Hand-over after a visit to a company that builds assembly and test machines, leases them to factories and does the repairs itself. It wants a ball screw linear stage, about 5,000 a year, to carry fixtures between stations.

**Work**
- 500 kg, lying flat and centred on the carriage.
- Up to 1 kN of thrust along the travel, acting at the load face, mostly when starting and stopping.
- At least 200 mm of travel at 400 mm/s, returning to a position within 0.03 mm.
- 2,000 km at full thrust before an overhaul.

**Room, without motor**
- 500 mm long, 100 mm wide and 75 mm high at most.
- 6.5 kg at most: one mechanic lifts it into a cramped machine.

**What it meets**
- Bed: flat, with M6 holes in two rows 46 mm apart, at 100 mm pitch.
- Load plate: 100 mm long, four M6 on a 46 mm square.
- Usual motor: 60 mm square servo, pilot 50 mm, four M5 on a 70 mm circle, shaft 14 x 30 mm, 3,000 rpm, 1.3 N m continuous and 3.8 N m peak. It must clear the bed.
- Lighter machines: a stepper on an adapter plate with four M4 on a 60 mm circle. Its 8 mm shaft stands 25 mm out of the plate.
- Their switch rail: M2.5 holes 200 mm apart, along either side.

**Conditions**
- Indoors, 10 to 40 °C, with dust and oil mist.
- The mechanic must be able to grease the stage and change the motor with the stage still on the bed.
- A slow overrun at full thrust must not bring metal against metal.

We make linear guides and have our own grinding shop, but no machine that rolls, whirls or grinds screw threads.

---

## What the load and the motor ask

The payload presses down with 5 kN. A thrust of 1 kN accelerates 500 kg at 2 m/s², so 400 mm/s is reached in 0.2 s. The thrust acts 14 mm above the screw and adds 14 N m of tipping.

The motor turns the screw directly, so the lead decides speed and torque (efficiency taken as 0.9):

| Lead | Speed at 400 mm/s | Torque for 1 kN | Verdict |
|---|---|---|---|
| 5 mm | 4,800 rpm | 0.9 N m | too fast for 3,000 rpm |
| **10 mm** | 2,400 rpm | 1.8 N m | chosen |
| 20 mm | 1,200 rpm | 3.5 N m | almost all of the 3.8 N m peak |

Seals and preload add an estimated 0.15 N m. Continuous thrust is then (1.3 − 0.15) × 0.9 × 2π / 0.01 = 650 N; the full 1 kN is for starts and stops.

## Fitting guide and screw into 100 mm

| Layout | Result |
|---|---|
| Plate with two common size 15 guides, nut between | two 34 mm carriages and a 34 mm nut body make 102 mm before any gap: too wide |
| U rail, separate 34 mm nut in the block | the nut's 17 mm radius cuts into the guide's return holes, whose edges lie 16.8 mm from the screw's axis |
| **U rail, nut cut into the block** | 86 mm wide |

A motor folded back alongside would make 86 + 60 = 146 mm, so it stands in line. A 60 mm motor needs its axis at least 30 mm above the bed. At 32 mm it clears the bed by 2 mm.

The load face lies 46 mm up. The ends rise higher, to 64 and 60 mm, but the 100 mm load plate still stops 8.5 mm short of the housing.

## Rail and block

Each side has 37 balls of 5 mm in a closed circuit, running in gothic arches with 45 degree contact. The 28 balls under load give a rating of 31 kN, 6.2 times the payload.

The 45 degree contact pushes each rail wall outward with 2.5 kN. About the middle of the floor, 17.5 mm lower, that is 44 N m. Over the block's 75 mm and a floor 10 mm thick it bends the steel to 35 MPa, plus 3 MPa of tension.

The block is 75 mm long. With caps, seals and bumpers it takes 118 mm of the 340 mm rail.

## The screw and its two ends

The screw is 15 mm in diameter with two starts. One start carries a circuit of 78 balls of 3 mm, rated at 7 kN. We have no thread machine, so both grooves are chased on a lathe in hardened bar and lapped.

A back-to-back pair of 7001 angular contact bearings at the motor end takes thrust both ways. Towards the tail, it goes through the bearing cover into four M3 screws: 250 N each, or 50 MPa. Towards the motor, it goes into a housing shoulder at least 2.5 mm thick.

The tail bearing slides in its plate. A screw 20 K warmer than the rail grows by 340 × 11.5e-6 × 20 = 0.08 mm, which a second fixed end would turn into load. Two dowels at each end put both bearing seats on the nut's axis.

## Motor change and greasing on the bed

A bought double-disc coupling, 34 x 45 mm and rated at 6 N m, joins motor and screw. Its clamp screws are reached through a 65 x 53 mm window in the top of the housing. The motor hub is bored 8 mm for the stepper, or to order 14 mm for the servo.

One nipple on the tail-side end cap takes the grease, through an 8 mm hole in the tail plate. Grooves inside the cap lead it to both ball turns and the nut. There are no hoses, and the only cable will be that of the linear scale named in the check below; two M2.5 holes in each side of the rail take the switch rail.

## Materials and processes at 5,000 a year

| Piece | Material | Process, and what it asks |
|---|---|---|
| Rail | steel C45 | drawn U blank, milled; tracks hardened and ground |
| Block | 16MnCr5 | forged, milled, bored; carburised for hard tracks |
| Screw shaft | hardened shaft steel | turned, chased, lapped; no later quench |
| Motor housing | aluminium A356 | gravity die cast; 2 degrees draft, R1 corners |
| Tail plate | aluminium 6061-T6 | milled; seat and dowel holes in one set-up |
| Bearing cover, collars, lock nut | steel C45 | turned |
| End caps, turn guides, nut returns | acetal (POM) | injection moulded; ball ways open to one side |
| Seal plates | steel DC01 | stamped flat |
| End seals | rubber NBR | moulded onto the seal plates |
| Upper seals | rubber NBR | extruded, cut to length |
| Bumpers | TPU | injection moulded |

The mass limit keeps the housing in aluminium. It weighs about 0.45 kg; in steel it would add almost 0.9 kg and bring the stage above 6.5 kg.

Balls, bearings, circlip, coupling, dowels, nipple, plug, screws and washers are bought.

## Assembly and repair

1. Lay the nut balls and returns in the block, then the guide balls, turn guides and caps. Add the seals and bumpers.
2. Lay the last guide balls in the block's open tracks and wind in the screw. Press the dowels into the rail and slide the block in.
3. Put a collar on the journal. Fit the housing with its bearings and cover, and tighten its screws with a key passed through the motor face.
4. Add the second collar and the lock nut.
5. Fit the tail bearing, circlip and tail plate.
6. Pass the coupling in through the motor bore and clamp it.

The fixed bearings can be changed with the rail still on the bed, by reversing steps 6, 4 and 3.

## Check against the brief

| Target | Verdict |
|---|---|
| 500 kg lying flat | met by calculation for a low load: 31 kN rating, so (31 / 5)³ × 50 = 11,900 km; 38 MPa in the rail floor, which yields at about 300 |
| 1 kN thrust | met with the servo and a 14 mm hub: 1.92 of 3.8 N m peak; the r.m.s. torque of the buyer's cycle is still to be worked out against 1.3 N m |
| 200 mm travel | met: 222.5 mm between bumper contacts |
| 400 mm/s | met: 2,400 of 3,000 rpm |
| Return within 0.03 mm | missed if the screw runs 20 K warmer than the rail: 292.5 × 11.5e-6 × 20 = 0.067 mm at the tail end; the drive must follow a linear scale on the carriage, then to be tested |
| 2,000 km at 1 kN | to be tested: the screw gives 7³ = 343 million turns, or 3,430 km; the 7001 pair is ordered with 30 degree contact and a rating of at least 4.5 kN a bearing, which gives (4.5 / 0.76)³ = 208 million turns, or 2,080 km, only 4% over and without preload, so a higher rating must be worked out and ordered; with 15 degree contact 4.5 kN would give only about 900 km |
| 500 x 100 x 75 mm | met without the scale: 439 x 86 x 64 mm; the scale's place is still to be checked |
| 6.5 kg | met without the scale: about 6 kg with the coupling |
| Bed, load plate, servo, switch rail | met: M6 rows 46 mm apart at 100 mm pitch; M6 on a 46 mm square; pilot 50 mm, M5 on 70 mm; M2.5 200 mm apart |
| Stepper's adapter plate | not shown: the four M4 on 60 mm lie 30 degrees off the horizontal, so unevenly spaced; the buyer must give the plate's angles |
| 10 to 40 °C, dust, oil mist | to be tested: NBR seals wipe the tracks and the screw, but the order for the 7001 pair names no seals and must |
| Grease and motor change on the bed | met, if the tail end is left free for the gun |
| Slow overrun at 1 kN | to be tested: two bumpers share the push, 500 N each, and must give less than 6.4 mm, where the cap screws' heads meet the housing |
| 5,000 a year | not costed: chased grooves and 152 hand-laid balls are slow work, whose hours must be worked out |

Weak spots; all of them stay open:
- The bumpers cannot stop a full-speed crash: 500 kg at 400 mm/s carries 40 J. The machine's switches can't prevent it alone: braking at 2 m/s² takes 0.4² / (2 × 2) = 0.04 m, and 22.5 mm is spare for both ends together. The brief asks the stage only for a slow overrun, so the manual must call for shock absorbers on the machine that catch the load, for 40 J plus the motor's push. The buyer has yet to confirm them.
- No retainer holds the guide balls, so the block may leave the rail only over a dummy rail, which must be drawn and supplied.
- The payload looks like 500 × (0.01 / 2π)² = 12.7 kg cm² to the motor. The customer must check that against the servo's rotor.
- A tall load adds tipping that the brief doesn't size: 100 N m at 1 kN for each 100 mm of height. The guide and the load screws must be worked out for the buyer's tallest load.
- There is no brake, and a load can drive the screw backwards. Upright use would need a motor with a brake, and the manual must say so.

The model that follows doesn't have the scale yet, which must fit the brief's room beside the switch rail, and the 6.5 kg. The scale, the tipping sums, the angles of the stepper's plate, and the 7001 pair's rating and seals hold up its release.

design.py (build123d, millimetres) builds the pieces and their assembly, and ends with product, the parts list, where each made piece names the folder of its shop programs. Its other words: bodies: what moves as one, the first standing still; joins: how the copies of a body hold; joints: a tree, each at 0 in the pose drawn; flexible: thin and springy; stops: copies that meet at the end of a range; couples: gears, screws, belts and cables; order: each copy with the way it comes from, and how far; show: about six seconds of the product at work; stands: false if it is held, hung or bolted down; mounted: what a wall, door or bench holds; carries: the load of its use; yearly: how many are made in a year; spec: the ratings, loads, sizes and flows of such a product; drives: what moves each axis; tools: tool points with their payload. Part 1 of 2:

FILE: design.py
"""Ball screw linear stage: an 86 mm steel U rail, 340 long, with one block that is both carriage and nut.

x runs across the rail, y along it away from the motor, z up. Heights are measured from the rail's base.
"""
import math

from build123d import *


AXIS_Z = 32  # the screw's axis
BLOCK_Y = 131  # where the block's middle stands
EDGE, BREAK = 0.5, 0.3  # chamfers and lead-ins, and broken edges

# Metric threads and their screws
PITCH = {2.5: 0.45, 3: 0.5, 4: 0.7, 5: 0.8, 6: 1}
CLEARANCE = {3: 3.4, 4: 4.5, 5: 5.5, 6: 6.6}
CAP_HEAD = {3: (5.5, 2.5), 4: (7, 3), 5: (8.5, 4)}  # ISO 4762: head, key
SUNK_HEAD_D, SUNK_HEAD_H, SUNK_KEY = 6.72, 1.86, 2  # ISO 10642 M3
TAP_RUNOUT = 3  # pitches of drilled hole under a blind thread
DRILL_POINT = 118

# Rail
RAIL_L, RAIL_W, RAIL_H = 340, 86, 30.5
DATUM_H, WALL_W = 12, 85  # the datum bands, and the width over the walls above them
CHANNEL_W = 61
FLOOR_Z, FLOOR_FLAT_W, CORNER_Z, CORNER_R = 10.5, 22, 15, 3
CROWN_W, CROWN_ANGLE = 70, 30  # the wall tops are flat to this width, then slope outward
FOOT_CHAMFER = 1.5
RELIEF_W, RELIEF_DEEP = 24, 0.5  # under the floor
BASE_M, BASE_ROWS, BASE_FIRST, BASE_PITCH, BASE_COUNT = 6, 46, 70, 100, 3
BASE_CBORE_D, BASE_SEAT_Z = 11, 5.5
TRACK_M, TRACK_DEEP, TRACK_Z, TRACK_PITCH = 2.5, 4, 21, 200  # holes for a switch track
END_M, END_DEEP, END_X, END_Z = 5, 12, 37.5, (6, 24)  # screws of housing and tail plate
DOWEL_D, DOWEL_L, DOWEL_IN, DOWEL_Z = 4, 12, 7, 15  # ISO 8734
# The dowels put both bearing seats on the nut's axis. Their holes: diameter, depth, and the drill that goes before
DOWEL_PRESS = (3.98, 7.5, 3.5)  # in the rail, finished after hardening from the same datums as the tracks
DOWEL_SLIP = (4.02, 5.5, 3.8)  # in the end pieces, reamed in one set-up with the bearing seat
DOWEL_RUNOUT = 1  # of drilled hole under the fit

# Ball tracks: gothic arches, form ground after hardening, in which each ball touches four flanks without play
CONTACT_ANGLE = 45
GUIDE_BALL, GUIDE_BALLS = 5, 37  # the balls of one circuit; the 28 in both rows give this size's rating of 31 kN
ROW_X, ROW_Z, TURN_R, TRACK_FLARE = 30.25, 23, 6.5, 85
RAIL_MOUTH = 0.8  # lead-in of the rail's tracks, for balls and wipers
BLOCK_MOUTH = ((0.4, 0), (0.03, 1.5), (-0.01, 6))  # lead-in and crown of the block's tracks: relief, and distance from the end
GUIDE_WAY_D = 5.3  # return holes and turns
NUT_BALL, NUT_BALLS = 3, 78  # one circuit, in one of the two starts, gives this size's rating of 7 kN
CONFORMITY = {GUIDE_BALL: 0.52, NUT_BALL: 0.54}  # each flank's radius, in ball diameters
PITCH_R, LEAD, STARTS, GROOVE_FLARE = 7.75, 10, 2, 55
NUT_WAY_D, NUT_TURNS, PICKUP_ANGLE, RETURN_BEND_R = 3.4, 4, 55, 4  # the balls leave the helix this far before its lowest point

# Block
BLOCK_L, BLOCK_W, BLOCK_H, BLOCK_CHAMFER = 75, 60, 46, 1
BLOCK_GAP = 1.5  # over the rail's floor
TOP_CHANNEL_W, TOP_CHANNEL_DEEP = 19, 0.5
RECESS_L, RECESS_DEEP, RECESS_R = 15, 2, 2.5
LOAD_M, LOAD_DEEP, LOAD_PITCH = 6, 12, 46
FLAG_M, FLAG_DEEP = 2.5, 4
NUT_BORE_D, NUT_L, NUT_MOUTH_D = 16, 42, 19
DOVETAIL_W, DOVETAIL_DEEP, DOVETAIL_ANGLE, DOVETAIL_Z = 6, 1.5, 60, 36.5  # holds the upper seal
POCKET_W, POCKET_L, POCKET_UNDER, RETURN_PLAY = 6.5, 12.5, 4, 0.1  # seat of a nut return
TONGUE_W, TONGUE_DEEP, TONGUE_TIP, TONGUE_ANGLE, TONGUE_FLARE = 1, 1.15, 3.2, 60, 60  # lifts the balls out of the screw's groove

# End caps, seals and bumpers
CAP_T, CAP_H, CAP_W, CAP_BORE_D = 11, 45, 59.8, 16.5
CAP_WALL, CAP_FLOOR, CAP_R, RIB_T, DRAFT = 2, 2.5, 0.7, 1.5, 1  # cored from behind the seal
GATE_D, GATE_DEEP = 3.6, 0.7  # reliefs in the cap for the gate marks of turn guides and nut return
CAP_M, CAP_SCREW_L, CAP_TAP_DEEP, CAP_SCREW_X, CAP_SCREW_Z = 3, 18, 8, 23.5, 30.5
PEG_D, PEG_L, PEG_X, PEG_Z, PEG_HOLE_D = 3, 2.5, 12.5, 17, 3.1  # locate the cap
SCOOP_D, SCOOP_TIP = 4.5, 4.5  # the rib that lifts the balls out of the rail's track
FUNNEL_D, FUNNEL_ANGLE = 5.5, 4  # leads them to it
TURN_GUIDE_R, TURN_GUIDE_H, TURN_GUIDE_PLAY = 5, 8, 0.1
PORT_M, PORT_Z = 4, 40
PORT_DEEP, NIPPLE_THREAD_L, PLUG_L = 10, 9, 8
GREASE_W, GREASE_DEEP, GREASE_X, GREASE_DROP = 1.5, 1, 13.5, 7.5  # grooves from the port to both ball turns
SPUR_W, SPUR_DEEP = 1, 0.6  # the throttles that give the nut a quarter of the grease
SEAL_T, SEAL_GAP, SEAL_BORE_D, SEAL_SCREW_D, SEAL_PORT_D, SEAL_CORNER_R = 1.5, 0.2, 15.3, 7.5, 6, 1.5
EAR_X, EAR_H, EAR_TIP = 34, 4, 0.5  # the end seal's ears lie over the rail's walls and close the upper seals' ends
WIPER_PRESS = 0.25  # of the end seal in the rail's tracks and the screw's grooves
SCREW_LIP_T, SCREW_LIP_PRESS = 0.8, 0.1  # the end seal's lip on the screw, and its press on the lands
PLATE_T, PLATE_INSET, PLATE_BORE_D, PLATE_PORT_D = 0.6, 1.3, 19, 4.2
WEB_T, WEB_H, LIP_OUT, LIP_T, LIP_PRESS, ROOT_PLAY = 1, 6.5, 5, 0.8, 0.4, 0.1  # upper seal
BUMPER_D, BUMPER_OUT, BUMPER_BORE_D, BUMPER_X, BUMPER_Z = 8, 9, 3.5, 15, 21
BUMPER_FLANGE_D, BUMPER_FLANGE_T, BUMPER_PLAY = 10, 1, 0.2

# Screw and bearings
SCREW_D, SCREW_LEAD_IN = 15, 1  # the tail end leads into the nut
FIXED_BEARING = (12, 28, 8)  # 7001: bore, outside, width
TAIL_BEARING, TAIL_PRESS = (10, 26, 8), 0.01  # 6000 on an m5 journal; its outer ring slides in the plate
RING_T, RING_GAP = 2.55, 0.3  # a bearing's inner ring, and the gap to its shield
SHIELD_RINGS, SHIELD_DEEP = ((8.2, 9), (10.3, 11)), 0.7  # the hollows on both sides of the bead in the tail bearing's shields
COLLAR_D, COLLAR_BORE_D = 17, 12.05
COVER_SINK = 0.5  # below the housing's face, so that only the housing meets the rail
COVER_D, COVER_T, COVER_BORE_D, COVER_RELIEF_D, COVER_GAP = 46, 3, 18, 23, 0.7  # the gap outlasts a matched pair's tolerance in width (ISO 492)
COVER_M, COVER_PCD, COVER_SCREW_L, COVER_TAP_DEEP, COVER_SEAT_D = 3, 37, 10, 8.5, 46.2
LOCK_D, LOCK_AF, LOCK_T, LOCK_PITCH, LOCK_THREAD_L, LOCK_LEAD_IN = 22, 19, 6, 1, 8.5, 0.6  # M12 x 1
SET_M, SET_L, SET_KEY, SET_SOCKET, SET_TIP_D, SET_TIP_OUT, SET_TIP_IN = 3, 5, 1.5, 1.8, 1.4, 0.7, 0.8  # brass-tipped set screws
DRIVE_D, DRIVE_L, JOURNAL_L, TAIL_L = 10, 14.5, 29, 11
CLIP_GROOVE_D, CLIP_GROOVE_W, CLIP_T = 9.6, 1.1, 1  # DIN 471
CENTRE_D = 3  # 60 degree centre holes

# Motor housing
HOUSING_L, HOUSING_W, HOUSING_TOP, END_BOTTOM = 87, 85, 64, 1
UPPER_W, UPPER_Z = 84, 51  # the upper part is set back from the sides
LEDGE_L, LEDGE_Z = 13.5, 60
SEAM_W, SEAM_DEEP = 1, 0.3  # runs down each side from the ledge's step
FACE_T, WALL_T, LUG_T = 12, 22, 10.5  # motor flange, bearing wall, and the lugs under the screws
WINDOW_W, ROOF_Z, BRIDGE_W, BRIDGE_Z = 65, 50, 50, 15
WALL_TOP_W = 54
CAST_R, CAST_DRAFT = 1, 2  # inside corners and draft of the cast openings
LAND_DEEP, LAND_R, LAND_TOP = 1, 5, 48.5  # the lugs are milled square for the screws
PILOT_D, PILOT_DEEP, THROAT_D = 50, 3.5, 46  # 60 mm servo flange: pilot 50 H7
MOTOR_HOLES = ((5, 70, 45, 7.5), (4, 60, 30, 7.5))  # thread, hole circle, angle from the horizontal, depth
SHOULDER_D = 23
LID_M, LID_DEEP, LID_PITCH, LID_Y = 3, 6, 74, 6  # holes for an optional cover
HOUSING_SCREW_L = 20
WASHER_D, WASHER_BORE_D, WASHER_T, WASHER_SPLIT = 9.2, 5.6, 1.2, 0.3  # DIN 127 B, pressed flat

# Tail plate
TAIL_T, TAIL_SEAT_T, NOTCH_W, GUN_HOLE_D, TAIL_SCREW_L = 12, 6, 10, 8, 16

# Double-disc clamp coupling. Its motor hub is bored to the buyer's order: 8 for a stepper on an adapter, as here, or 14 for a 60 mm servo
COUPLING_D, HUB_L, DISC_GAP, SPACER_L, MOTOR_SHAFT_D = 34, 14.5, 3, 10, 8
COUPLING_TURN, SLIT_W, SLIT_PAST, CLAMP_L = 13, 1, 12, 9.5
CLAMP_M, CLAMP_SCREW_L, CLAMP_R, CLAMP_SEAT = 4, 12, 10.5, 4.5
DISC_D, DISC_BORE_D, DISC_T, DISC_PCD, DISC_BOLT_D, DISC_BOLT_L, DISC_HOLE_D = 33, 15, 0.8, 25, 3.5, 4, 3.7

# Worked out from the above
RETURN_X = ROW_X - 2 * TURN_R  # the guide's return holes; the grease port lies above one
LEAD_ANGLE = math.atan(LEAD / (2 * math.pi * PITCH_R))
PICKUP_Y = LEAD * (NUT_TURNS / 2 - PICKUP_ANGLE / 360)
PICKUP_RUN = PITCH_R * math.tan(math.radians(PICKUP_ANGLE))  # along the tangent to the nut's return hole
PICKUP_STRAIGHT = (PICKUP_RUN - RETURN_BEND_R * (1 + math.sin(LEAD_ANGLE))) / math.cos(LEAD_ANGLE)
NUT_RETURN_Z = AXIS_Z - math.hypot(PITCH_R, PICKUP_RUN)
POCKET_Y = PICKUP_Y - POCKET_UNDER
POCKET_R = PITCH_R + NUT_WAY_D / 2 - POCKET_W / 2  # the pocket's middle line, from the screw's axis
WINDOW_L = HOUSING_L - FACE_T - WALL_T
COLLAR_T = COVER_SINK + COVER_T
SEAT_DEEP = COLLAR_T + 2 * FIXED_BEARING[2]
GREASE_Z = (AXIS_Z + NUT_MOUTH_D / 2 + CAP_H) / 2  # midway between the nut's mouth and the cap's top
HALF_CARRIAGE = BLOCK_L / 2 + CAP_T + SEAL_T + BUMPER_OUT
TRAVEL = (HALF_CARRIAGE - COVER_SINK - BLOCK_Y, RAIL_L - HALF_CARRIAGE - BLOCK_Y)
SIDES = (-1, 1)
BASE_HOLES = [(s * BASE_ROWS / 2, BASE_FIRST + k * BASE_PITCH) for s in SIDES for k in range(BASE_COUNT)]
TRACK_Y = (BASE_FIRST, BASE_FIRST + TRACK_PITCH)
END_HOLES = [(s * END_X, z) for s in SIDES for z in END_Z]
DOWEL_HOLES = [(s * END_X, DOWEL_Z) for s in SIDES]
LOAD_HOLES = [(s * LOAD_PITCH / 2, t * LOAD_PITCH / 2) for s in SIDES for t in SIDES]
CAP_HOLES = [(s * CAP_SCREW_X, CAP_SCREW_Z) for s in SIDES]
PEGS = [(s * PEG_X, PEG_Z) for s in SIDES]
BUMPERS = [(s * BUMPER_X, BUMPER_Z) for s in SIDES]
ROWS = [(s * ROW_X, ROW_Z) for s in SIDES]
PORT = (-RETURN_X, PORT_Z)
COVER_HOLES = [(COVER_PCD / 2 * c, COVER_PCD / 2 * s) for c, s in ((1, 0), (0, 1), (-1, 0), (0, -1))]
LOW = (Align.CENTER, Align.CENTER, Align.MIN)
HIGH = (Align.CENTER, Align.CENTER, Align.MAX)


# ---------------------------------------------------------------- features that several pieces share

def across(y):
    """The plane across the stage at y; its sketch coordinates are x and z, and it faces the motor."""
    return Plane.XZ.offset(-y)


def on_end(y, way, points):
    """Places on a face across the stage that looks along way (+1 or -1) times y."""
    return [Location((x, y, z), (-90 * way, 0, 0)) for x, z in points]


def motor_holes(circle, angle):
    x, z = (circle / 2 * f(math.radians(angle)) for f in (math.cos, math.sin))
    return [(s * x, AXIS_Z + t * z) for s in SIDES for t in SIDES]


def turned(*profile):
    """A solid about z from its half section (radius, z)."""
    with BuildPart() as solid:
        with BuildSketch(Plane.XZ):
            Polygon(*profile, align=None)
        revolve(axis=Axis.Z)
    return solid.part


def point_length(d):
    return d / 2 / math.tan(math.radians(DRILL_POINT / 2))


def tapped_hole(m, deep):
    """A blind tapped hole below z = 0, with its countersink and drill point."""
    core, drilled, sink = m - PITCH[m], deep + TAP_RUNOUT * PITCH[m], PITCH[m] / 2
    return turned((0, 0), (m / 2 + sink, 0), (m / 2, -sink), (m / 2, -deep), (core / 2, -deep), (core / 2, -drilled), (0, -drilled - point_length(core)))


def blind_hole(d, deep):
    """A drilled or reamed hole below z = 0 with a lead-in."""
    return turned((0, 0), (d / 2 + BREAK, 0), (d / 2, -BREAK), (d / 2, -deep), (0, -deep - point_length(d)))


def dowel_hole(d, deep, drill):
    """A fitting hole below z = 0, with its lead-in and the drilled run-out under it."""
    drilled = deep + DOWEL_RUNOUT
    return turned((0, 0), (d / 2 + BREAK, 0), (d / 2, -BREAK), (d / 2, -deep), (drill / 2, -deep), (drill / 2, -drilled), (0, -drilled - point_length(drill)))


def flank_point(ball, angle, stretch=1, stock=0):
    """(depth, half width) of a gothic arch, from the ball's centre, where its flank has turned by angle."""
    radius, off = CONFORMITY[ball] * ball - stock, (CONFORMITY[ball] - 0.5) * ball
    depth, half = (radius * f(math.radians(angle)) - off * f(math.radians(CONTACT_ANGLE)) for f in (math.cos, math.sin))
    return depth, stretch * half


def groove_stretch(way):
    """How much wider a ball groove is along the screw than square to its helix; way is 1 in the nut and -1 on the screw."""
    contact_r = PITCH_R + way * flank_point(NUT_BALL, CONTACT_ANGLE)[0]
    return math.sqrt(1 + (LEAD / (2 * math.pi)) ** 2 / (PITCH_R * contact_r))


def gothic_arch(ball, flare, stretch=1):
    """A ball track's section: the ball's centre is the origin, the arch points to +x, and its flanks run straight from flare degrees on."""
    apex_angle = math.degrees(math.asin((1 - 0.5 / CONFORMITY[ball]) * math.sin(math.radians(CONTACT_ANGLE))))
    apex, contact, end = (flank_point(ball, angle, stretch) for angle in (apex_angle, CONTACT_ANGLE, flare))
    mouth = (-ball / 10, end[1] + (end[0] + ball / 10) / math.tan(math.radians(flare)))
    with BuildSketch() as arch:
        with BuildLine():
            ThreePointArc(apex, contact, end)
            Polyline(end, mouth, (mouth[0], 0))
            mirror(about=Plane.XZ)
        make_face()
    return arch.sketch


def groove_turn(way):
    """One right-hand turn of the ball groove about z, from +x at z = 0; way is 1 in the nut and -1 on the screw."""
    section = gothic_arch(NUT_BALL, GROOVE_FLARE, groove_stretch(way))
    with BuildPart() as turn:
        with BuildLine() as path:
            Helix(LEAD, LEAD, PITCH_R)
        with BuildSketch(Plane.XZ):
            with Locations((PITCH_R, 0)):
                add(section, rotation=90 - 90 * way)
        sweep(path=path.line, is_frenet=True)
    return turn.part


def channel_outline(width, gap, top, corner):
    """The outline of what runs in the rail: gap above its floor, with chamfered top corners."""
    half = [(FLOOR_FLAT_W / 2, FLOOR_Z + gap), (width / 2, CORNER_Z + gap), (width / 2, top - corner), (width / 2 - corner, top)]
    with BuildSketch() as outline:
        Polygon(*half, *[(-x, z) for x, z in reversed(half)], align=None)
        fillet(outline.vertices().group_by(Axis.Y)[1], CORNER_R)
    return outline.sketch


def dovetail(play=0):
    """The half outline of the upper seal's root, from the block's side inward."""
    neck = DOVETAIL_W / 2 - DOVETAIL_DEEP / math.tan(math.radians(DOVETAIL_ANGLE))
    return [(0, neck - play), (play - DOVETAIL_DEEP, DOVETAIL_W / 2 - 2 * play)]


def dovetail_slots():
    half = [(BLOCK_W / 2 + x, z) for x, z in [(1, dovetail()[0][1]), *dovetail()]]
    with BuildSketch() as slots:
        Polygon(*[(x, DOVETAIL_Z + z) for x, z in half], *[(x, DOVETAIL_Z - z) for x, z in reversed(half)], align=None)
        mirror(about=Plane.YZ)
    return slots.sketch


def pocket_outline(play=0):
    """A nut return's section: x along the balls' tangent, y outward from the screw's axis."""
    with BuildSketch() as outline:
        with Locations((POCKET_L / 2, POCKET_R)):
            SlotCenterToCenter(POCKET_L, POCKET_W - 2 * play)
    return outline.sketch


def return_place(way):
    """Where a nut return lies in the block: way is 1 at the tail end and -1 at the motor end."""
    return Rot(0, 0, 90 - 90 * way) * Location((0, PICKUP_Y, AXIS_Z), (0, 180 - PICKUP_ANGLE, 0))


def return_path(before=0, past=0):
    """The balls' way through a nut return: off the helix along its tangent, and round into the return hole."""
    heading = Vector(math.cos(LEAD_ANGLE), math.sin(LEAD_ANGLE))
    with BuildLine() as path:
        tangent = Line(-before * heading, PICKUP_STRAIGHT * heading)
        bend = JernArc(tangent @ 1, heading, RETURN_BEND_R, -90 - math.degrees(LEAD_ANGLE))
        Line(bend @ 1, (PICKUP_RUN, -POCKET_UNDER - past))
    return Pos(0, 0, PITCH_R) * path.wire()


# ---------------------------------------------------------------- frame

def make_rail():
    crown_drop = (WALL_W - CROWN_W) / 2 * math.tan(math.radians(CROWN_ANGLE))
    half = [(RELIEF_W / 2, RELIEF_DEEP), (RELIEF_W / 2, 0), (RAIL_W / 2 - FOOT_CHAMFER, 0), (RAIL_W / 2, FOOT_CHAMFER), (RAIL_W / 2, DATUM_H),
            (WALL_W / 2, DATUM_H), (WALL_W / 2, RAIL_H - crown_drop), (CROWN_W / 2, RAIL_H), (CHANNEL_W / 2 + EDGE, RAIL_H),
            (CHANNEL_W / 2, RAIL_H - EDGE), (CHANNEL_W / 2, CORNER_Z), (FLOOR_FLAT_W / 2, FLOOR_Z)]
    track, mouth_r = gothic_arch(GUIDE_BALL, TRACK_FLARE), GUIDE_BALL / 2 + RAIL_MOUTH
    with BuildPart() as rail:
        with BuildSketch(across(0)) as section:
            Polygon(*half, *[(-x, z) for x, z in reversed(half)], align=None)
            fillet(section.vertices().filter_by_position(Axis.Y, CORNER_Z - 0.1, CORNER_Z + 0.1), CORNER_R)
            with Locations((0, ROW_Z)), PolarLocations(ROW_X, 2):
                add(track, mode=Mode.SUBTRACT)
        extrude(amount=-RAIL_L)
        with Locations(*[(x, y, RAIL_H) for x, y in BASE_HOLES]):
            CounterBoreHole(CLEARANCE[BASE_M] / 2, BASE_CBORE_D / 2, RAIL_H - BASE_SEAT_Z)
        with Locations(*on_end(0, -1, END_HOLES), *on_end(RAIL_L, 1, END_HOLES)):
            add(tapped_hole(END_M, END_DEEP), mode=Mode.SUBTRACT)
        with Locations(*on_end(0, -1, DOWEL_HOLES), *on_end(RAIL_L, 1, DOWEL_HOLES)):
            add(dowel_hole(*DOWEL_PRESS), mode=Mode.SUBTRACT)
        with Locations(*on_end(0, -1, ROWS), *on_end(RAIL_L, 1, ROWS)):  # lead-ins of the tracks
            add(turned((0, 0), (mouth_r, 0), (0, -mouth_r)), mode=Mode.SUBTRACT)
        with BuildSketch(Plane.YZ):  # and of the wall tops, for the upper seals
            with Locations((0, RAIL_H), (RAIL_L, RAIL_H)):
                RegularPolygon(EDGE, 4)
        extrude(amount=RAIL_W, both=True, mode=Mode.SUBTRACT)
        with Locations(*[Location((s * WALL_W / 2, y, TRACK_Z), (0, 90 * s, 0)) for s in SIDES for y in TRACK_Y]):
            add(tapped_hole(TRACK_M, TRACK_DEEP), mode=Mode.SUBTRACT)
    return rail.part


def housing_window():
    """The well over the coupling, down to the bridge and its trough."""
    with BuildPart() as window:
        with BuildSketch(Plane.XY.offset(HOUSING_TOP)):
            with Locations((0, -WALL_T - WINDOW_L / 2)):
                Rectangle(WINDOW_W, WINDOW_L)
        extrude(amount=-HOUSING_TOP, taper=CAST_DRAFT)
        with BuildSketch(across(0)):
            Rectangle(HOUSING_W, 2 * BRIDGE_Z)
            with Locations((0, AXIS_Z)):
                Circle(THROAT_D / 2, mode=Mode.SUBTRACT)
        extrude(amount=HOUSING_L, mode=Mode.SUBTRACT)
        fillet(window.edges().filter_by_position(Axis.Z, 0, ROOF_Z), CAST_R)
    return window.part


def housing_side():
    """The +x opening under the roof, in to the side of the bridge and the bearing wall."""
    rear = LUG_T + LAND_DEEP
    length, slope = HOUSING_L - FACE_T - rear, (WALL_TOP_W - BRIDGE_W) / 2 / ROOF_Z
    with BuildPart() as side:
        with BuildSketch(Plane.YZ.offset(HOUSING_W / 2)):
            with Locations((-rear - length / 2, 0)):
                Rectangle(length, 2 * ROOF_Z)
        extrude(amount=-HOUSING_W / 2, taper=CAST_DRAFT)
        split(bisect_by=Plane((BRIDGE_W / 2, 0, 0), z_dir=(1, 0, -slope)))
        fillet(side.edges().filter_by_position(Axis.X, 0, HOUSING_W / 2 - 1), CAST_R)
    return side.part


def housing_casting(stock=0):
    """The housing before its bores and holes, with stock on both ends and the underside."""
    half = [(HOUSING_W / 2, END_BOTTOM - stock), (HOUSING_W / 2, UPPER_Z), (UPPER_W / 2, UPPER_Z), (UPPER_W / 2, HOUSING_TOP)]
    window, side = housing_window(), housing_side()
    with BuildPart() as casting:
        with BuildSketch(across(stock)):
            Polygon(*half, *[(-x, z) for x, z in reversed(half)], align=None)
        extrude(amount=HOUSING_L + 2 * stock)
        with BuildSketch(Plane.YZ) as ledge:
            with Locations((0, HOUSING_TOP)):
                Trapezoid(2 * LEDGE_L, HOUSING_TOP - LEDGE_Z, 90 - CAST_DRAFT, rotation=180, align=(Align.CENTER, Align.MIN))
            fillet(ledge.vertices().group_by(Axis.Y)[0], CAST_R)
        extrude(amount=HOUSING_W, both=True, mode=Mode.SUBTRACT)
        add([window, side, side.mirror(Plane.YZ)], mode=Mode.SUBTRACT)
        for s in SIDES:
            with BuildSketch(Plane.YZ.offset(s * UPPER_W / 2)):  # seam
                SlotCenterPoint((SEAM_W / 2 - LEDGE_L, HOUSING_TOP), (SEAM_W / 2 - LEDGE_L, UPPER_Z + SEAM_W), SEAM_W)
            extrude(amount=-s * SEAM_DEEP, mode=Mode.SUBTRACT)
    return casting.part


def make_motor_housing():
    """The face that meets the rail is y = 0."""
    seat_r, recess, through = FIXED_BEARING[1] / 2, COLLAR_T + COVER_GAP, WINDOW_L / 2
    casting = housing_casting()
    with BuildPart() as housing:
        add(casting)
        with BuildSketch(Plane.XY):  # lands for the screws
            with Locations(*[(s * HOUSING_W / 2, -LUG_T - LAND_R) for s in SIDES]):
                SlotCenterToCenter(HOUSING_W - WINDOW_W, 2 * LAND_R)
        extrude(amount=LAND_TOP, mode=Mode.SUBTRACT)
        with Locations(*on_end(-HOUSING_L, -1, [(0, AXIS_Z)])):  # pilot, and the throat that runs on into the trough
            add(turned((0, 0), (PILOT_D / 2 + EDGE, 0), (PILOT_D / 2, -EDGE), (PILOT_D / 2, -PILOT_DEEP), (THROAT_D / 2, -PILOT_DEEP),
                       (THROAT_D / 2, -through), (0, -through)), mode=Mode.SUBTRACT)
        with Locations(*on_end(0, 1, [(0, AXIS_Z)])):  # seats of the cover and the bearing pair
            add(turned((0, 0), (COVER_SEAT_D / 2, 0), (COVER_SEAT_D / 2, -recess), (seat_r + EDGE, -recess), (seat_r, -recess - EDGE), (seat_r, -SEAT_DEEP),
                       (SHOULDER_D / 2, -SEAT_DEEP), (SHOULDER_D / 2, -through), (0, -through)), mode=Mode.SUBTRACT)
        with Locations(*on_end(-recess, 1, [(x, AXIS_Z + z) for x, z in COVER_HOLES])):
            add(tapped_hole(COVER_M, COVER_TAP_DEEP), mode=Mode.SUBTRACT)
        for m, circle, angle, deep in MOTOR_HOLES:
            with Locations(*on_end(-HOUSING_L, -1, motor_holes(circle, angle))):
                add(tapped_hole(m, deep), mode=Mode.SUBTRACT)
        with Locations(*on_end(0, 1, END_HOLES)):  # for the screws, and in line with them for the key
            Hole(CLEARANCE[END_M] / 2)
        with Locations(*on_end(0, 1, DOWEL_HOLES)):
            add(dowel_hole(*DOWEL_SLIP), mode=Mode.SUBTRACT)
        with Locations(*[(s * LID_PITCH / 2, -LID_Y, LEDGE_Z) for s in SIDES]):
            add(tapped_hole(LID_M, LID_DEEP), mode=Mode.SUBTRACT)
    return housing.part


def make_tail_plate():
    """The face that meets the rail is y = 0."""
    with BuildPart() as plate:
        with BuildSketch(across(0)):
            with Locations((0, (END_BOTTOM + LEDGE_Z) / 2)):
                Rectangle(HOUSING_W, LEDGE_Z - END_BOTTOM)
            with Locations((0, AXIS_Z)):
                Circle(TAIL_BEARING[1] / 2, mode=Mode.SUBTRACT)
        extrude(amount=-TAIL_T)
        chamfer(plate.edges().group_by(Axis.Y)[0] + plate.edges().group_by(Axis.Y)[-1], EDGE)
        with BuildSketch(across(TAIL_SEAT_T)):  # notches for the screws' heads
            with Locations(*[(s * (END_X + NOTCH_W / 2), END_Z[1]) for s in SIDES]):
                SlotCenterToCenter(NOTCH_W, NOTCH_W)
            with Locations(*[(s * (END_X + NOTCH_W), END_Z[0] - NOTCH_W) for s in SIDES]):
                RectangleRounded(3 * NOTCH_W, 3 * NOTCH_W, NOTCH_W / 2)
        extrude(amount=-TAIL_T, mode=Mode.SUBTRACT)
        with Locations(*on_end(0, -1, END_HOLES)):
            Hole(CLEARANCE[END_M] / 2)
        with Locations(*on_end(0, -1, [PORT])):  # the grease gun reaches the nipple through it
            Hole(GUN_HOLE_D / 2)
        with Locations(*on_end(0, -1, DOWEL_HOLES)):
            add(dowel_hole(*DOWEL_SLIP), mode=Mode.SUBTRACT)
        with Locations(*[(s * LID_PITCH / 2, LID_Y, LEDGE_Z) for s in SIDES]):
            add(tapped_hole(LID_M, LID_DEEP), mode=Mode.SUBTRACT)
    return plate.part


def make_bearing_cover():
    """z = 0 presses on the outer ring; the relief keeps it off the inner ring and the cage."""
    with BuildPart() as cover:
        Cylinder(COVER_D / 2, COVER_T, align=LOW)
        chamfer(cover.edges().filter_by(GeomType.CIRCLE), BREAK)
        Hole(COVER_BORE_D / 2)
        Cylinder(COVER_RELIEF_D / 2, EDGE, align=LOW, mode=Mode.SUBTRACT)
        with Locations(*[(x, y, COVER_T) for x, y in COVER_HOLES]):
            CounterSinkHole(CLEARANCE[COVER_M] / 2, SUNK_HEAD_D / 2, counter_sink_angle=90)
    return cover.part


# ---------------------------------------------------------------- screw

def shaft_profile():
    """The shaft's half section (radius, z) from the drive end to the tail; z = 0 is the shoulder at the fixed bearings."""
    drive, journal, thread, tail = DRIVE_D / 2, FIXED_BEARING[0] / 2, SCREW_D / 2, (TAIL_BEARING[0] + TAIL_PRESS) / 2
    start, end = -JOURNAL_L - DRIVE_L, RAIL_L + TAIL_L
    return [(drive - EDGE, start), (drive, start + EDGE), (drive, -JOURNAL_L), (journal - LOCK_LEAD_IN, -JOURNAL_L), (journal, LOCK_LEAD_IN - JOURNAL_L), (journal, 0),
            (thread - BREAK, 0), (thread, BREAK), (thread, RAIL_L - SCREW_LEAD_IN), (thread - SCREW_LEAD_IN, RAIL_L), (tail, RAIL_L), (tail, end - EDGE), (tail - EDGE, end)]


def make_screw_shaft():
    """Two right-hand ball grooves over the whole length between the journals."""
    profile, centre = shaft_profile(), CENTRE_D / 2 / math.tan(math.radians(30))
    start, end = profile[0][1], profile[-1][1]
    groove = groove_turn(-1)
    with BuildPart() as shaft:
        add(turned((0, start + centre), (CENTRE_D / 2, start), *profile, (CENTRE_D / 2, end), (0, end - centre)))
        with BuildSketch(Plane.XY.offset(RAIL_L + TAIL_BEARING[2])):  # circlip groove
            Circle(SCREW_D / 2)
            Circle(CLIP_GROOVE_D / 2, mode=Mode.SUBTRACT)
        extrude(amount=CLIP_GROOVE_W, mode=Mode.SUBTRACT)
        with Locations(*[(0, 0, k * LEAD / STARTS) for k in range(-STARTS - 1, RAIL_L * STARTS // LEAD + 1)]):
            add(groove, mode=Mode.SUBTRACT)
    return shaft.part


def make_collar():
    with BuildPart() as collar:
        Cylinder(COLLAR_D / 2, COLLAR_T, align=LOW)
        Hole(COLLAR_BORE_D / 2)
        chamfer(collar.edges().filter_by(GeomType.CIRCLE), BREAK)
    return collar.part


def make_lock_nut():
    with BuildPart() as nut:
        Cylinder(LOCK_D / 2, LOCK_T, align=LOW)
        Hole(FIXED_BEARING[0] / 2)
        chamfer(nut.edges().filter_by(GeomType.CIRCLE), EDGE)
        Box(LOCK_D, LOCK_AF, LOCK_T, align=LOW, mode=Mode.INTERSECT)
        with Locations(Location((0, 0, LOCK_T / 2), (0, 90, 0))):
            Hole(SET_M / 2)
    return nut.part


# ---------------------------------------------------------------- block

def make_block():
    outline, slots, pocket = channel_outline(BLOCK_W, BLOCK_GAP, BLOCK_H, BLOCK_CHAMFER), dovetail_slots(), pocket_outline()
    # The nut's groove is chased, carburised and lapped, as in a stage of normal grade
    track, groove = gothic_arch(GUIDE_BALL, TRACK_FLARE), groove_turn(1)
    mouth = turned((0, 0), *[(GUIDE_BALL / 2 + relief, -deep) for relief, deep in BLOCK_MOUTH], (0, -BLOCK_MOUTH[-1][1]))
    with BuildPart() as block:
        with BuildSketch(across(0)):
            add(outline)
            add(slots, mode=Mode.SUBTRACT)
            with Locations((0, BLOCK_H)):
                Rectangle(TOP_CHANNEL_W, 2 * TOP_CHANNEL_DEEP, mode=Mode.SUBTRACT)
            with Locations((0, ROW_Z)):
                with PolarLocations(ROW_X, 2):
                    add(track, rotation=180, mode=Mode.SUBTRACT)
                with PolarLocations(RETURN_X, 2):
                    Circle(GUIDE_WAY_D / 2, mode=Mode.SUBTRACT)
            with Locations((0, NUT_RETURN_Z)):
                Circle(NUT_WAY_D / 2, mode=Mode.SUBTRACT)
            with Locations((0, AXIS_Z)):
                Circle(NUT_BORE_D / 2, mode=Mode.SUBTRACT)
        extrude(amount=BLOCK_L / 2, both=True)
        with BuildSketch(Plane.XY.offset(BLOCK_H)):  # recesses for a switch flag
            with PolarLocations((TOP_CHANNEL_W + BLOCK_W) / 2, 2):
                RectangleRounded(BLOCK_W, RECESS_L, RECESS_R)
        extrude(amount=-RECESS_DEEP, mode=Mode.SUBTRACT)
        with BuildSketch(Plane.XY.offset(BLOCK_H)):  # their chamfers, and those of both ends
            with PolarLocations((TOP_CHANNEL_W + BLOCK_W) / 2, 2):
                RectangleRounded(BLOCK_W + 2 * EDGE, RECESS_L + 2 * EDGE, RECESS_R + EDGE)
        extrude(amount=-EDGE, taper=45, mode=Mode.SUBTRACT)
        chamfer(block.edges().filter_by(Axis.X).group_by(Axis.Z)[-1].filter_by(lambda e: abs(e.center().Y) > LOAD_PITCH / 2), BREAK)
        with Locations(*[(x, y, BLOCK_H) for x, y in LOAD_HOLES]):
            add(tapped_hole(LOAD_M, LOAD_DEEP), mode=Mode.SUBTRACT)
        with Locations(*[(s * LOAD_PITCH / 2, 0, BLOCK_H - RECESS_DEEP) for s in SIDES]):
            add(tapped_hole(FLAG_M, FLAG_DEEP), mode=Mode.SUBTRACT)
        for way in SIDES:
            with Locations(*on_end(way * NUT_L / 2, way, [(0, AXIS_Z)])):
                Cylinder(NUT_MOUTH_D / 2, BLOCK_L, align=LOW, mode=Mode.SUBTRACT)
            with Locations(*on_end(way * BLOCK_L / 2, way, [(s * RETURN_X, ROW_Z) for s in SIDES])):  # lead-ins for the balls
                add(blind_hole(GUIDE_WAY_D, 1), mode=Mode.SUBTRACT)
            with Locations(*on_end(way * BLOCK_L / 2, way, ROWS)):
                add(mouth, mode=Mode.SUBTRACT)
            with Locations(*on_end(way * BLOCK_L / 2, way, CAP_HOLES)):
                add(tapped_hole(CAP_M, CAP_TAP_DEEP), mode=Mode.SUBTRACT)
            with Locations(*on_end(way * BLOCK_L / 2, way, PEGS)):
                add(blind_hole(PEG_HOLE_D, PEG_L + 1), mode=Mode.SUBTRACT)
        with Locations(*[Location((0, k * LEAD, AXIS_Z), (-90, 0, 90)) for k in range(-NUT_TURNS // 2 - 1, NUT_TURNS // 2 + 1)]):
            add(groove, mode=Mode.SUBTRACT)
        for way in SIDES:
            with BuildSketch(Plane(return_place(way) * across(-POCKET_UNDER).location)):
                add(pocket)
            extrude(amount=-BLOCK_L, mode=Mode.SUBTRACT)
    return block.part


def return_hollows():
    """What is sunk into a nut return from its outer side: the ball way, and a pocket that keeps the walls even."""
    path, length = return_path(before=POCKET_W, past=1), BLOCK_L / 2 - PICKUP_Y
    with BuildPart() as hollows:
        with BuildSketch(Plane(path @ 0, x_dir=(0, 0, 1), z_dir=path % 0)):
            Circle(NUT_WAY_D / 2)
            Rectangle(NUT_WAY_D, NUT_WAY_D, align=(Align.MIN, Align.CENTER))
        sweep(path=path)
        with BuildSketch(Plane.XY.offset(POCKET_R - POCKET_W / 2 + CAP_WALL)):
            with Locations((PICKUP_RUN, length - RIB_T)):
                RectangleRounded(POCKET_W - RIB_T, length - NUT_WAY_D - 2 * RIB_T, 1, align=(Align.CENTER, Align.MAX))
        extrude(amount=POCKET_W, taper=-DRAFT)
    return hollows.part


def pickup_tongue():
    """A rib about z that rides in the screw's groove without touching it; the ball way cuts it to a wedge."""
    tip, root = PITCH_R - TONGUE_DEEP, NUT_BORE_D / 2 + EDGE
    flare = (root - tip) / math.tan(math.radians(TONGUE_FLARE))
    with BuildPart() as tongue:
        with BuildLine() as path:
            Helix(LEAD, LEAD * TONGUE_ANGLE / 360, PITCH_R)
        with BuildSketch(Plane.XZ):
            Polygon((tip, TONGUE_W / 2), (tip, -TONGUE_W / 2), (root, -TONGUE_W / 2 - flare), (root, TONGUE_W / 2 + flare), align=None)
        sweep(path=path.line, is_frenet=True)
        split(bisect_by=across(TONGUE_TIP), keep=Keep.BOTTOM)
    return tongue.part


def make_nut_return():
    """The screw's axis is y; the balls leave the helix at z = PITCH_R and run toward +x."""
    outline, hollows, tongue = pocket_outline(RETURN_PLAY), return_hollows(), pickup_tongue()
    with BuildPart() as piece:
        with BuildSketch(across(RETURN_PLAY - POCKET_UNDER)):
            add(outline)
            Circle(NUT_BORE_D / 2, mode=Mode.SUBTRACT)
        extrude(amount=POCKET_Y + RETURN_PLAY - BLOCK_L / 2)
        with Locations(Plane.ZX):
            add(tongue)
        add(hollows, mode=Mode.SUBTRACT)
    return piece.part


def half_wheel(radius, height):
    """Half a disc about z on the +y side, thinner toward its rim for draft."""
    lean = radius * math.tan(math.radians(DRAFT))
    with BuildPart() as wheel:
        with BuildSketch(Plane.XZ):
            Polygon((0, -height / 2), (radius, lean - height / 2), (radius, height / 2 - lean), (0, height / 2), align=None)
        revolve(axis=Axis.Z, revolution_arc=180)
    return wheel.part


def ball_turn():
    """The half ring that the guide balls run through."""
    with BuildPart() as turn:
        with BuildSketch(Plane.XZ):
            with Locations((TURN_R, 0)):
                Circle(GUIDE_WAY_D / 2)
        revolve(axis=Axis.Z, revolution_arc=180)
    return turn.part


def make_turn_guide():
    """y = 0 lies on the block's end."""
    with BuildPart() as guide:
        add(half_wheel(TURN_GUIDE_R, TURN_GUIDE_H))
        add(ball_turn(), mode=Mode.SUBTRACT)
    return guide.part


def grease_runs():
    """The grooves' middle lines: the feed to a tee, and from there one branch to each ball turn. The near one loops round the port, which makes both equally long."""
    tee, low = (-GREASE_X, GREASE_Z), GREASE_Z - GREASE_DROP
    loop_x = 2 * GREASE_X - GREASE_DROP * (1 - math.sqrt(0.5))
    near, far = ([(s * GREASE_X, low), (s * GREASE_X, AXIS_Z), (s * RETURN_X, ROW_Z)] for s in SIDES)
    return [[PORT, (-GREASE_X, PORT_Z), tee], [tee, (-loop_x, GREASE_Z), (-loop_x, low), *near], [tee, (GREASE_X - GREASE_DROP, GREASE_Z), *far]]


def cap_ways():
    """What is sunk into an end cap from the block's side: ball turns with their funnels, seats of the turn guides, gate reliefs and grease grooves."""
    lean = TURN_R * math.tan(math.radians(DRAFT))
    with BuildPart() as turn:
        with BuildSketch(Plane.XZ):
            with BuildLine():
                rim = ThreePointArc((TURN_R, -GUIDE_WAY_D / 2), (TURN_R + GUIDE_WAY_D / 2, 0), (TURN_R, GUIDE_WAY_D / 2))
                Polyline(rim @ 1, (0, GUIDE_WAY_D / 2 + lean), (0, -GUIDE_WAY_D / 2 - lean), rim @ 0)
            make_face()
        revolve(axis=Axis.Z, revolution_arc=180)
        add(half_wheel(TURN_GUIDE_R + TURN_GUIDE_PLAY, TURN_GUIDE_H + 2 * TURN_GUIDE_PLAY))
        add(half_wheel(GATE_D / 2, TURN_GUIDE_H + 2 * GATE_DEEP))
    with BuildPart() as ways:
        with Locations(*[(s * (ROW_X - TURN_R), 0, ROW_Z) for s in SIDES]):
            add(turn.part)
        with Locations(*on_end(0, 1, ROWS)):
            Cone(FUNNEL_D / 2 + SCOOP_TIP * math.tan(math.radians(FUNNEL_ANGLE)), FUNNEL_D / 2, SCOOP_TIP, align=LOW)
        with Locations(*on_end(0, 1, [(0, NUT_RETURN_Z)])):
            Cone(GATE_D / 2 + GATE_DEEP, GATE_D / 2, GATE_DEEP, align=LOW)
        with BuildSketch(across(0)):
            for run in grease_runs():
                for start, end in zip(run, run[1:]):
                    SlotCenterPoint((Vector(start) + Vector(end)) / 2, end, GREASE_W)
        extrude(amount=-GREASE_DEEP)
        with BuildSketch(across(0)):  # a spur from each branch into the nut's mouth
            with Locations((0, AXIS_Z)):
                Rectangle(2 * GREASE_X, SPUR_W)
                Circle(NUT_BORE_D / 2, mode=Mode.SUBTRACT)
        extrude(amount=-SPUR_DEEP)
    return ways.part


def cap_coring():
    """The pockets behind the seal that keep an end cap's walls even; a ribbed, hollow boss carries each bumper."""
    boss, side = CLEARANCE[CAP_M] / 2 + CAP_WALL, BLOCK_W / 2 - DOVETAIL_DEEP - CAP_WALL
    inside = channel_outline(CAP_W, BLOCK_GAP + RIB_T, CAP_H - CAP_WALL, BLOCK_CHAMFER)
    housings = [half_wheel(CAP_T - EDGE, GUIDE_WAY_D + 2 * RIB_T), half_wheel(TURN_GUIDE_R + RIB_T, TURN_GUIDE_H + 2 * RIB_T)]
    with BuildSketch() as pockets:
        add(inside)
        Rectangle(2 * side, 2 * CAP_H, mode=Mode.INTERSECT)
        with Locations(*[(s * (CAP_SCREW_X + boss), CAP_SCREW_Z + boss) for s in SIDES]):
            Rectangle(4 * boss, CAP_SCREW_Z + boss - ROW_Z + TURN_GUIDE_H / 2, align=(Align.CENTER, Align.MAX), mode=Mode.SUBTRACT)
        with Locations((0, AXIS_Z)):
            Circle(CAP_BORE_D / 2 + CAP_WALL, mode=Mode.SUBTRACT)
            Rectangle(CAP_BORE_D / 2, CAP_H, align=(Align.CENTER, Align.MIN), mode=Mode.SUBTRACT)
        with Locations(PORT):
            Rectangle(PORT_M + 2 * CAP_WALL, PORT_M + 2 * CAP_WALL, mode=Mode.SUBTRACT)
    with BuildPart() as coring:
        with BuildSketch(across(CAP_T)):
            add(pockets.sketch)
        extrude(amount=CAP_T - CAP_FLOOR, taper=DRAFT)
        fillet(coring.edges().filter_by_position(Axis.Y, 0, CAP_T - 1), CAP_R)
        with BuildSketch(across(CAP_T)):
            with Locations(*BUMPERS):
                Rectangle(BUMPER_FLANGE_D + CAP_WALL, RIB_T)
            with Locations(*[(x, z + BUMPER_FLANGE_D / 2) for x, z in BUMPERS]):
                Rectangle(RIB_T, BUMPER_Z, align=(Align.CENTER, Align.MAX))
            with Locations(*BUMPERS):
                Circle(BUMPER_D / 2)
        extrude(amount=CAP_T, taper=-DRAFT, mode=Mode.SUBTRACT)
        with BuildSketch(across(CAP_T)):
            with Locations(*BUMPERS):
                Circle(BUMPER_BORE_D / 2)
        extrude(amount=CAP_T - CAP_FLOOR, taper=DRAFT)
        with Locations(*[(s * (ROW_X - TURN_R), 0, ROW_Z) for s in SIDES]):
            add(housings, mode=Mode.SUBTRACT)
    return coring.part


def make_end_cap():
    """y = 0 lies on the block's end."""
    outline, slots = channel_outline(CAP_W, BLOCK_GAP, CAP_H, BLOCK_CHAMFER), dovetail_slots()
    ways, coring, lean = cap_ways(), cap_coring(), CAP_T * math.tan(math.radians(DRAFT))
    with BuildPart() as cap:
        with BuildSketch(across(0)):
            add(outline)
            add(slots, mode=Mode.SUBTRACT)
            with Locations((0, AXIS_Z)):
                Circle(CAP_BORE_D / 2, mode=Mode.SUBTRACT)
        extrude(amount=-CAP_T, taper=DRAFT)
        with BuildSketch(across(SCOOP_TIP)):
            with Locations((0, ROW_Z)), PolarLocations(ROW_X, 2):
                Circle(SCOOP_D / 2)
        extrude(amount=SCOOP_TIP - CAP_T, taper=DRAFT)
        add(ways, mode=Mode.SUBTRACT)
        add(coring, mode=Mode.SUBTRACT)
        with Locations(*on_end(CAP_T, 1, BUMPERS)):
            Hole((BUMPER_FLANGE_D + BUMPER_PLAY) / 2, BUMPER_FLANGE_T)
        with Locations(*on_end(0, 1, CAP_HOLES)):
            Cone(CLEARANCE[CAP_M] / 2, CLEARANCE[CAP_M] / 2 + lean, CAP_T, align=LOW, mode=Mode.SUBTRACT)
        with Locations(*on_end(CAP_T, 1, [PORT])):
            CounterBoreHole((PORT_M - PITCH[PORT_M]) / 2, PORT_M / 2, PORT_DEEP)
        with Locations(*on_end(0, -1, PEGS)):
            Cylinder(PEG_D / 2, PEG_L, align=LOW)
        chamfer(cap.edges().group_by(Axis.Y)[0], BREAK)
    return cap.part


def plate_outline():
    outline = channel_outline(CHANNEL_W - 2 * (SEAL_GAP + PLATE_INSET), SEAL_GAP + PLATE_INSET, CAP_H - PLATE_INSET, BLOCK_CHAMFER)
    with BuildSketch() as plate:
        add(outline)
        for d, places in ((PLATE_BORE_D, [(0, AXIS_Z)]), (CLEARANCE[CAP_M], CAP_HOLES), (PLATE_PORT_D, [PORT]), (BUMPER_D + BUMPER_PLAY, BUMPERS)):
            with Locations(*places):
                Circle(d / 2, mode=Mode.SUBTRACT)
    return plate.sketch


def make_seal_plate():
    """The end seal's steel back; y = 0 lies on the cap."""
    outline = plate_outline()
    with BuildPart() as plate:
        with BuildSketch(across(0)):
            add(outline)
        extrude(amount=-PLATE_T)
    return plate.part


def screw_lip():
    """The end seal's lip about the screw's axis: a ring on the lands, with a lobe in each groove whose edges scrape the flanks."""
    flank = [flank_point(NUT_BALL, angle, groove_stretch(-1)) for angle in range(15, 91, 15)]
    half = [Vector(PITCH_R - depth, 0).rotate(Axis.Z, 360 * (width - SCREW_LIP_T / 2 + WIPER_PRESS) / LEAD) for depth, width in flank]
    groove_angle = -90 - 360 * (BLOCK_L / 2 + CAP_T + SCREW_LIP_T / 2) / LEAD
    with BuildSketch() as lobe:
        with BuildLine():
            edge = Spline(*[(p.X, -p.Y) for p in reversed(half)], *half)
            Polyline(edge @ 1, (SCREW_D, half[-1].Y), (SCREW_D, -half[-1].Y), edge @ 0)
        make_face()
    with BuildSketch() as lip:
        Circle(CAP_BORE_D / 2)
        Circle(SCREW_D / 2 - SCREW_LIP_PRESS, mode=Mode.SUBTRACT)
        for k in range(STARTS):
            add(lobe.sketch, rotation=groove_angle + k * 360 / STARTS)
        Circle(CAP_BORE_D / 2, mode=Mode.INTERSECT)
    return lip.sketch


def make_end_seal():
    """Rubber on the seal plate; it wipes the ball tracks and the screw, just clears the channel, and leaves the steel bare under the screws."""
    side, ear_z = CHANNEL_W / 2 - SEAL_GAP, RAIL_H + SEAL_GAP
    outline, plate, lip = channel_outline(2 * side, SEAL_GAP, CAP_H - BREAK, BLOCK_CHAMFER), make_seal_plate(), screw_lip()
    ear = [(EAR_X, ear_z), (EAR_X, ear_z + EAR_TIP), (side, ear_z + EAR_H)]
    with BuildPart() as seal:
        with BuildSketch(across(0)) as face:
            add(outline)
            fillet(face.vertices().filter_by_position(Axis.Y, PORT_Z, CAP_H), SEAL_CORNER_R)
            Polygon(*ear, *[(-x, z) for x, z in reversed(ear)], align=None)
            with Locations((0, ROW_Z)), PolarLocations(ROW_X, 2):
                Circle(GUIDE_BALL / 2 + WIPER_PRESS)
            for d, places in ((SEAL_BORE_D, [(0, AXIS_Z)]), (SEAL_SCREW_D, CAP_HOLES), (SEAL_PORT_D, [PORT]), (BUMPER_D + BUMPER_PLAY, BUMPERS)):
                with Locations(*places):
                    Circle(d / 2, mode=Mode.SUBTRACT)
        extrude(amount=-SEAL_T)
        with BuildSketch(across(0)):
            with Locations((0, AXIS_Z)):
                add(lip)
        extrude(amount=-SCREW_LIP_T)
        add(plate, mode=Mode.SUBTRACT)
    return seal.part


def upper_seal_profile():
    """x outward from the block's side, z from the dovetail's middle; the lip presses on the rail's top."""
    (_, neck), root = dovetail(ROOT_PLAY)
    tip, foot, top = RAIL_H - LIP_PRESS - DOVETAIL_Z, -WEB_H / 2, WEB_H / 2
    return [(0, neck), root, (root[0], -root[1]), (0, -neck), (0, foot), (WEB_T, foot), (LIP_OUT - LIP_T, tip), (LIP_OUT, tip),
            (LIP_OUT, tip + LIP_T / 2), (WEB_T, foot + 2 * LIP_T), (WEB_T, top), (0, top)]


def make_upper_seal():
    with BuildPart() as seal:
        with BuildSketch(across(0)):
            Polygon(*upper_seal_profile(), align=None)
        extrude(amount=BLOCK_L / 2 + CAP_T, both=True)
    return seal.part


def make_bumper():
    """z = 0 bears on the cap, and the seal plate holds the flange."""
    length = BUMPER_FLANGE_T + SEAL_T + BUMPER_OUT
    lean = length * math.tan(math.radians(DRAFT))
    with BuildPart() as bumper:
        Cylinder(BUMPER_FLANGE_D / 2, BUMPER_FLANGE_T, align=LOW)
        Cone(BUMPER_D / 2, BUMPER_D / 2 - lean, length, align=LOW)
        fillet(bumper.edges().sort_by(Axis.Z)[-1], 0.6)
        Cone(BUMPER_BORE_D / 2, BUMPER_BORE_D / 2 - lean, length, align=LOW, mode=Mode.SUBTRACT)
    return bumper.part


# ---------------------------------------------------------------- bought pieces

def hexagon(af):
    with BuildSketch() as sketch:
        RegularPolygon(af / 2, 6, major_radius=False)
    return sketch.sketch


def socket_screw(m, length):
    """ISO 4762."""
    (head, key), tip = CAP_HEAD[m], 0.12 * m
    with BuildPart() as screw:
        add(turned((0, -length), (m / 2 - tip, -length), (m / 2, tip - length), (m / 2, 0), (head / 2, 0), (head / 2, 0.9 * m), (head / 2 - 0.08 * m, m), (0, m)))
        with BuildSketch(Plane.XY.offset(m)):
            add(hexagon(key))
        extrude(amount=-0.55 * m, mode=Mode.SUBTRACT)
    return screw.part


def make_housing_screw():
    return socket_screw(END_M, HOUSING_SCREW_L)


def make_spring_washer():
    with BuildPart() as washer:
        Cylinder(WASHER_D / 2, WASHER_T, align=LOW)
        Hole(WASHER_BORE_D / 2)
        with Locations(Location((WASHER_D / 2, 0, WASHER_T / 2), (30, 0, 0))):
            Box(WASHER_D / 2, WASHER_SPLIT, 4 * WASHER_T, mode=Mode.SUBTRACT)
    return washer.part


def make_tail_screw():
    return socket_screw(END_M, TAIL_SCREW_L)


def make_cap_screw():
    return socket_screw(CAP_M, CAP_SCREW_L)


def make_clamp_screw():
    return socket_screw(CLAMP_M, CLAMP_SCREW_L)

def make_cover_screw():
    """ISO 10642."""
    with BuildPart() as screw:
        add(turned((0, -COVER_SCREW_L), (COVER_M / 2 - 0.3, -COVER_SCREW_L), (COVER_M / 2, 0.3 - COVER_SCREW_L), (COVER_M / 2, -SUNK_HEAD_H), (SUNK_HEAD_D / 2, 0), (0, 0)))
        with BuildSketch():
            add(hexagon(SUNK_KEY))
        extrude(amount=-1.3, mode=Mode.SUBTRACT)
    return screw.part


def make_port_plug():
    """ISO 4026."""
    with BuildPart() as plug:
        Cylinder(PORT_M / 2, PLUG_L, align=HIGH)
        chamfer(plug.edges().sort_by(Axis.Z)[0], 0.12 * PORT_M)
        with BuildSketch():
            add(hexagon(PORT_M / 2))
        extrude(amount=-0.4 * PORT_M, mode=Mode.SUBTRACT)
    return plug.part


def make_set_screw():
    """Its tip ends at z = 0."""
    with BuildPart() as screw:
        with Locations((0, 0, SET_TIP_OUT)):
            Cylinder(SET_M / 2, SET_L - SET_TIP_OUT, align=LOW)
            chamfer(screw.edges().filter_by(GeomType.CIRCLE), 0.6 * PITCH[SET_M])
            Cylinder(SET_TIP_D / 2, SET_TIP_IN, align=LOW, mode=Mode.SUBTRACT)
        with BuildSketch(Plane.XY.offset(SET_L)):
            add(hexagon(SET_KEY))
        extrude(amount=-SET_SOCKET, mode=Mode.SUBTRACT)
    return screw.part


def make_brass_tip():
    with BuildPart() as tip:
        Cylinder(SET_TIP_D / 2, SET_TIP_OUT + SET_TIP_IN, align=LOW)
        chamfer(tip.edges().sort_by(Axis.Z)[0], 0.08 * SET_TIP_D)
    return tip.part


def make_grease_nipple():
    with BuildPart() as nipple:
        add(turned((0.75, -NIPPLE_THREAD_L), (PORT_M / 2 - 0.4, -NIPPLE_THREAD_L), (PORT_M / 2, 0.4 - NIPPLE_THREAD_L), (PORT_M / 2, 0),
                   (1.9, 3), (1.9, 5), (2.8, 6), (2.8, 7), (1.4, 9), (0, 9), (0, 2), (0.75, 2)))
        with BuildSketch():
            add(hexagon(5))
            Circle(0.75, mode=Mode.SUBTRACT)
        extrude(amount=3)
    return nipple.part


def make_dowel():
    with BuildPart() as dowel:
        Cylinder(DOWEL_D / 2, DOWEL_L, align=LOW)
        chamfer(dowel.edges().filter_by(GeomType.CIRCLE), 0.4)
    return dowel.part


def ball(d):
    with BuildPart() as sphere:
        Sphere(d / 2)
    return sphere.part


def make_guide_ball():
    return ball(GUIDE_BALL)


def make_nut_ball():
    return ball(NUT_BALL)


def inner_ring(bore, outside, width):
    with BuildPart() as ring:
        Cylinder(bore / 2 + RING_T, width, align=LOW)
        Hole(bore / 2)
    return ring.part


def outer_ring(bore, outside, width):
    gap, rim = bore / 2 + RING_T + RING_GAP, outside / 2 - 2
    return turned((gap, 0.3), (rim, 0.3), (rim, 0), (outside / 2 - 0.3, 0), (outside / 2, 0.3), (outside / 2, width - 0.3), (outside / 2 - 0.3, width),
                  (rim, width), (rim, width - 0.3), (gap, width - 0.3))


def make_fixed_inner_ring():
    return inner_ring(*FIXED_BEARING)


def make_fixed_outer_ring():
    return outer_ring(*FIXED_BEARING)


def make_tail_inner_ring():
    return inner_ring(*TAIL_BEARING)


def make_tail_outer_ring():
    ring, width = outer_ring(*TAIL_BEARING), TAIL_BEARING[2]
    with BuildPart() as shielded:
        add(ring)
        with BuildSketch(Plane.XY, Plane.XY.offset(width)):
            for inside, outside in reversed(SHIELD_RINGS):
                Circle(outside)
                Circle(inside, mode=Mode.SUBTRACT)
        extrude(amount=SHIELD_DEEP, both=True, mode=Mode.SUBTRACT)
    return shielded.part


def make_circlip():
    inner, band, lug, gap = CLIP_GROOVE_D / 2, 1.8, 3.3, 2.4
    with BuildPart() as ring:
        with BuildSketch():
            with Locations((0, 0.2 * band)):
                Circle(inner + 0.8 * band)
            Rectangle(gap + 6, inner + lug, align=(Align.CENTER, Align.MAX))
            Circle(inner + lug, mode=Mode.INTERSECT)
            Circle(inner, mode=Mode.SUBTRACT)
            Rectangle(gap, 2 * inner, align=(Align.CENTER, Align.MAX), mode=Mode.SUBTRACT)
            with Locations(*[(s * (gap / 2 + 1.5), -6) for s in SIDES]):
                Circle(0.75, mode=Mode.SUBTRACT)
        extrude(amount=CLIP_T)
    return ring.part


def coupling_hub(bore):
    """z = 0 is the outer face; the slit opens toward -y, and the screw draws the +x side in."""
    with BuildPart() as hub:
        Cylinder(COUPLING_D / 2, HUB_L, align=LOW)
        chamfer(hub.edges().filter_by(GeomType.CIRCLE), BREAK)
        Hole(bore / 2)
        with Locations((0, SLIT_PAST, 0)):
            Box(SLIT_W, COUPLING_D, CLAMP_L, align=(Align.CENTER, Align.MAX, Align.MIN), mode=Mode.SUBTRACT)
        with Locations((-SLIT_W / 2, 0, CLAMP_L)):
            Box(COUPLING_D, COUPLING_D, SLIT_W / 2, align=(Align.MIN, Align.CENTER, Align.CENTER), mode=Mode.SUBTRACT)
        with PolarLocations(DISC_PCD / 2, 2):
            Hole(DISC_HOLE_D / 2)
        with Locations(Location((0, -CLAMP_R, CLAMP_L / 2), (0, 90, 0))):
            Hole(CLAMP_M / 2)
            Cylinder(CLEARANCE[CLAMP_M] / 2, COUPLING_D, align=LOW, mode=Mode.SUBTRACT)
            with Locations((0, 0, CLAMP_SEAT)):
                Cylinder(CAP_HEAD[CLAMP_M][0] / 2 + 0.25, COUPLING_D, align=LOW, mode=Mode.SUBTRACT)
    return hub.part


def make_screw_hub():
    return coupling_hub(DRIVE_D)


def make_motor_hub():
    return coupling_hub(MOTOR_SHAFT_D)


def make_coupling_spacer():
    with BuildPart() as spacer:
        Cylinder(COUPLING_D / 2, SPACER_L, align=LOW)
        chamfer(spacer.edges().filter_by(GeomType.CIRCLE), BREAK)
        Hole(DISC_BORE_D / 2)
        with PolarLocations(DISC_PCD / 2, 2, 90):
            Hole(DISC_HOLE_D / 2)
    return spacer.part


def make_disc_pack():
    """Steel discs with their washers and bolts: two into the hub below, two into the spacer above."""
    with BuildPart() as pack:
        Cylinder(DISC_D / 2, DISC_T)
        Hole(DISC_BORE_D / 2)
        for start, align in ((0, HIGH), (90, LOW)):
            with PolarLocations(DISC_PCD / 2, 2, start):
                Cylinder(DISC_BOLT_D, DISC_GAP / 2, align=align)
                Cylinder(DISC_BOLT_D / 2, DISC_GAP / 2 + DISC_BOLT_L, align=align)
    return pack.part


# ---------------------------------------------------------------- where the balls lie in the block

def guide_circuit():
    """(part of the circuit, centre) for each ball of the +x circuit."""
    turn = math.pi * TURN_R
    for k in range(GUIDE_BALLS):
        back, run = divmod((k + 0.5) * 2 * (BLOCK_L + turn) / GUIDE_BALLS, BLOCK_L + turn)
        way, angle = -1 if back else 1, max(run - BLOCK_L, 0) / TURN_R
        centre = Vector(ROW_X - TURN_R + way * TURN_R * math.cos(angle), way * (min(run, BLOCK_L) - BLOCK_L / 2 + TURN_R * math.sin(angle)), ROW_Z)
        yield "turn" if angle else "hole" if back else "row", centre
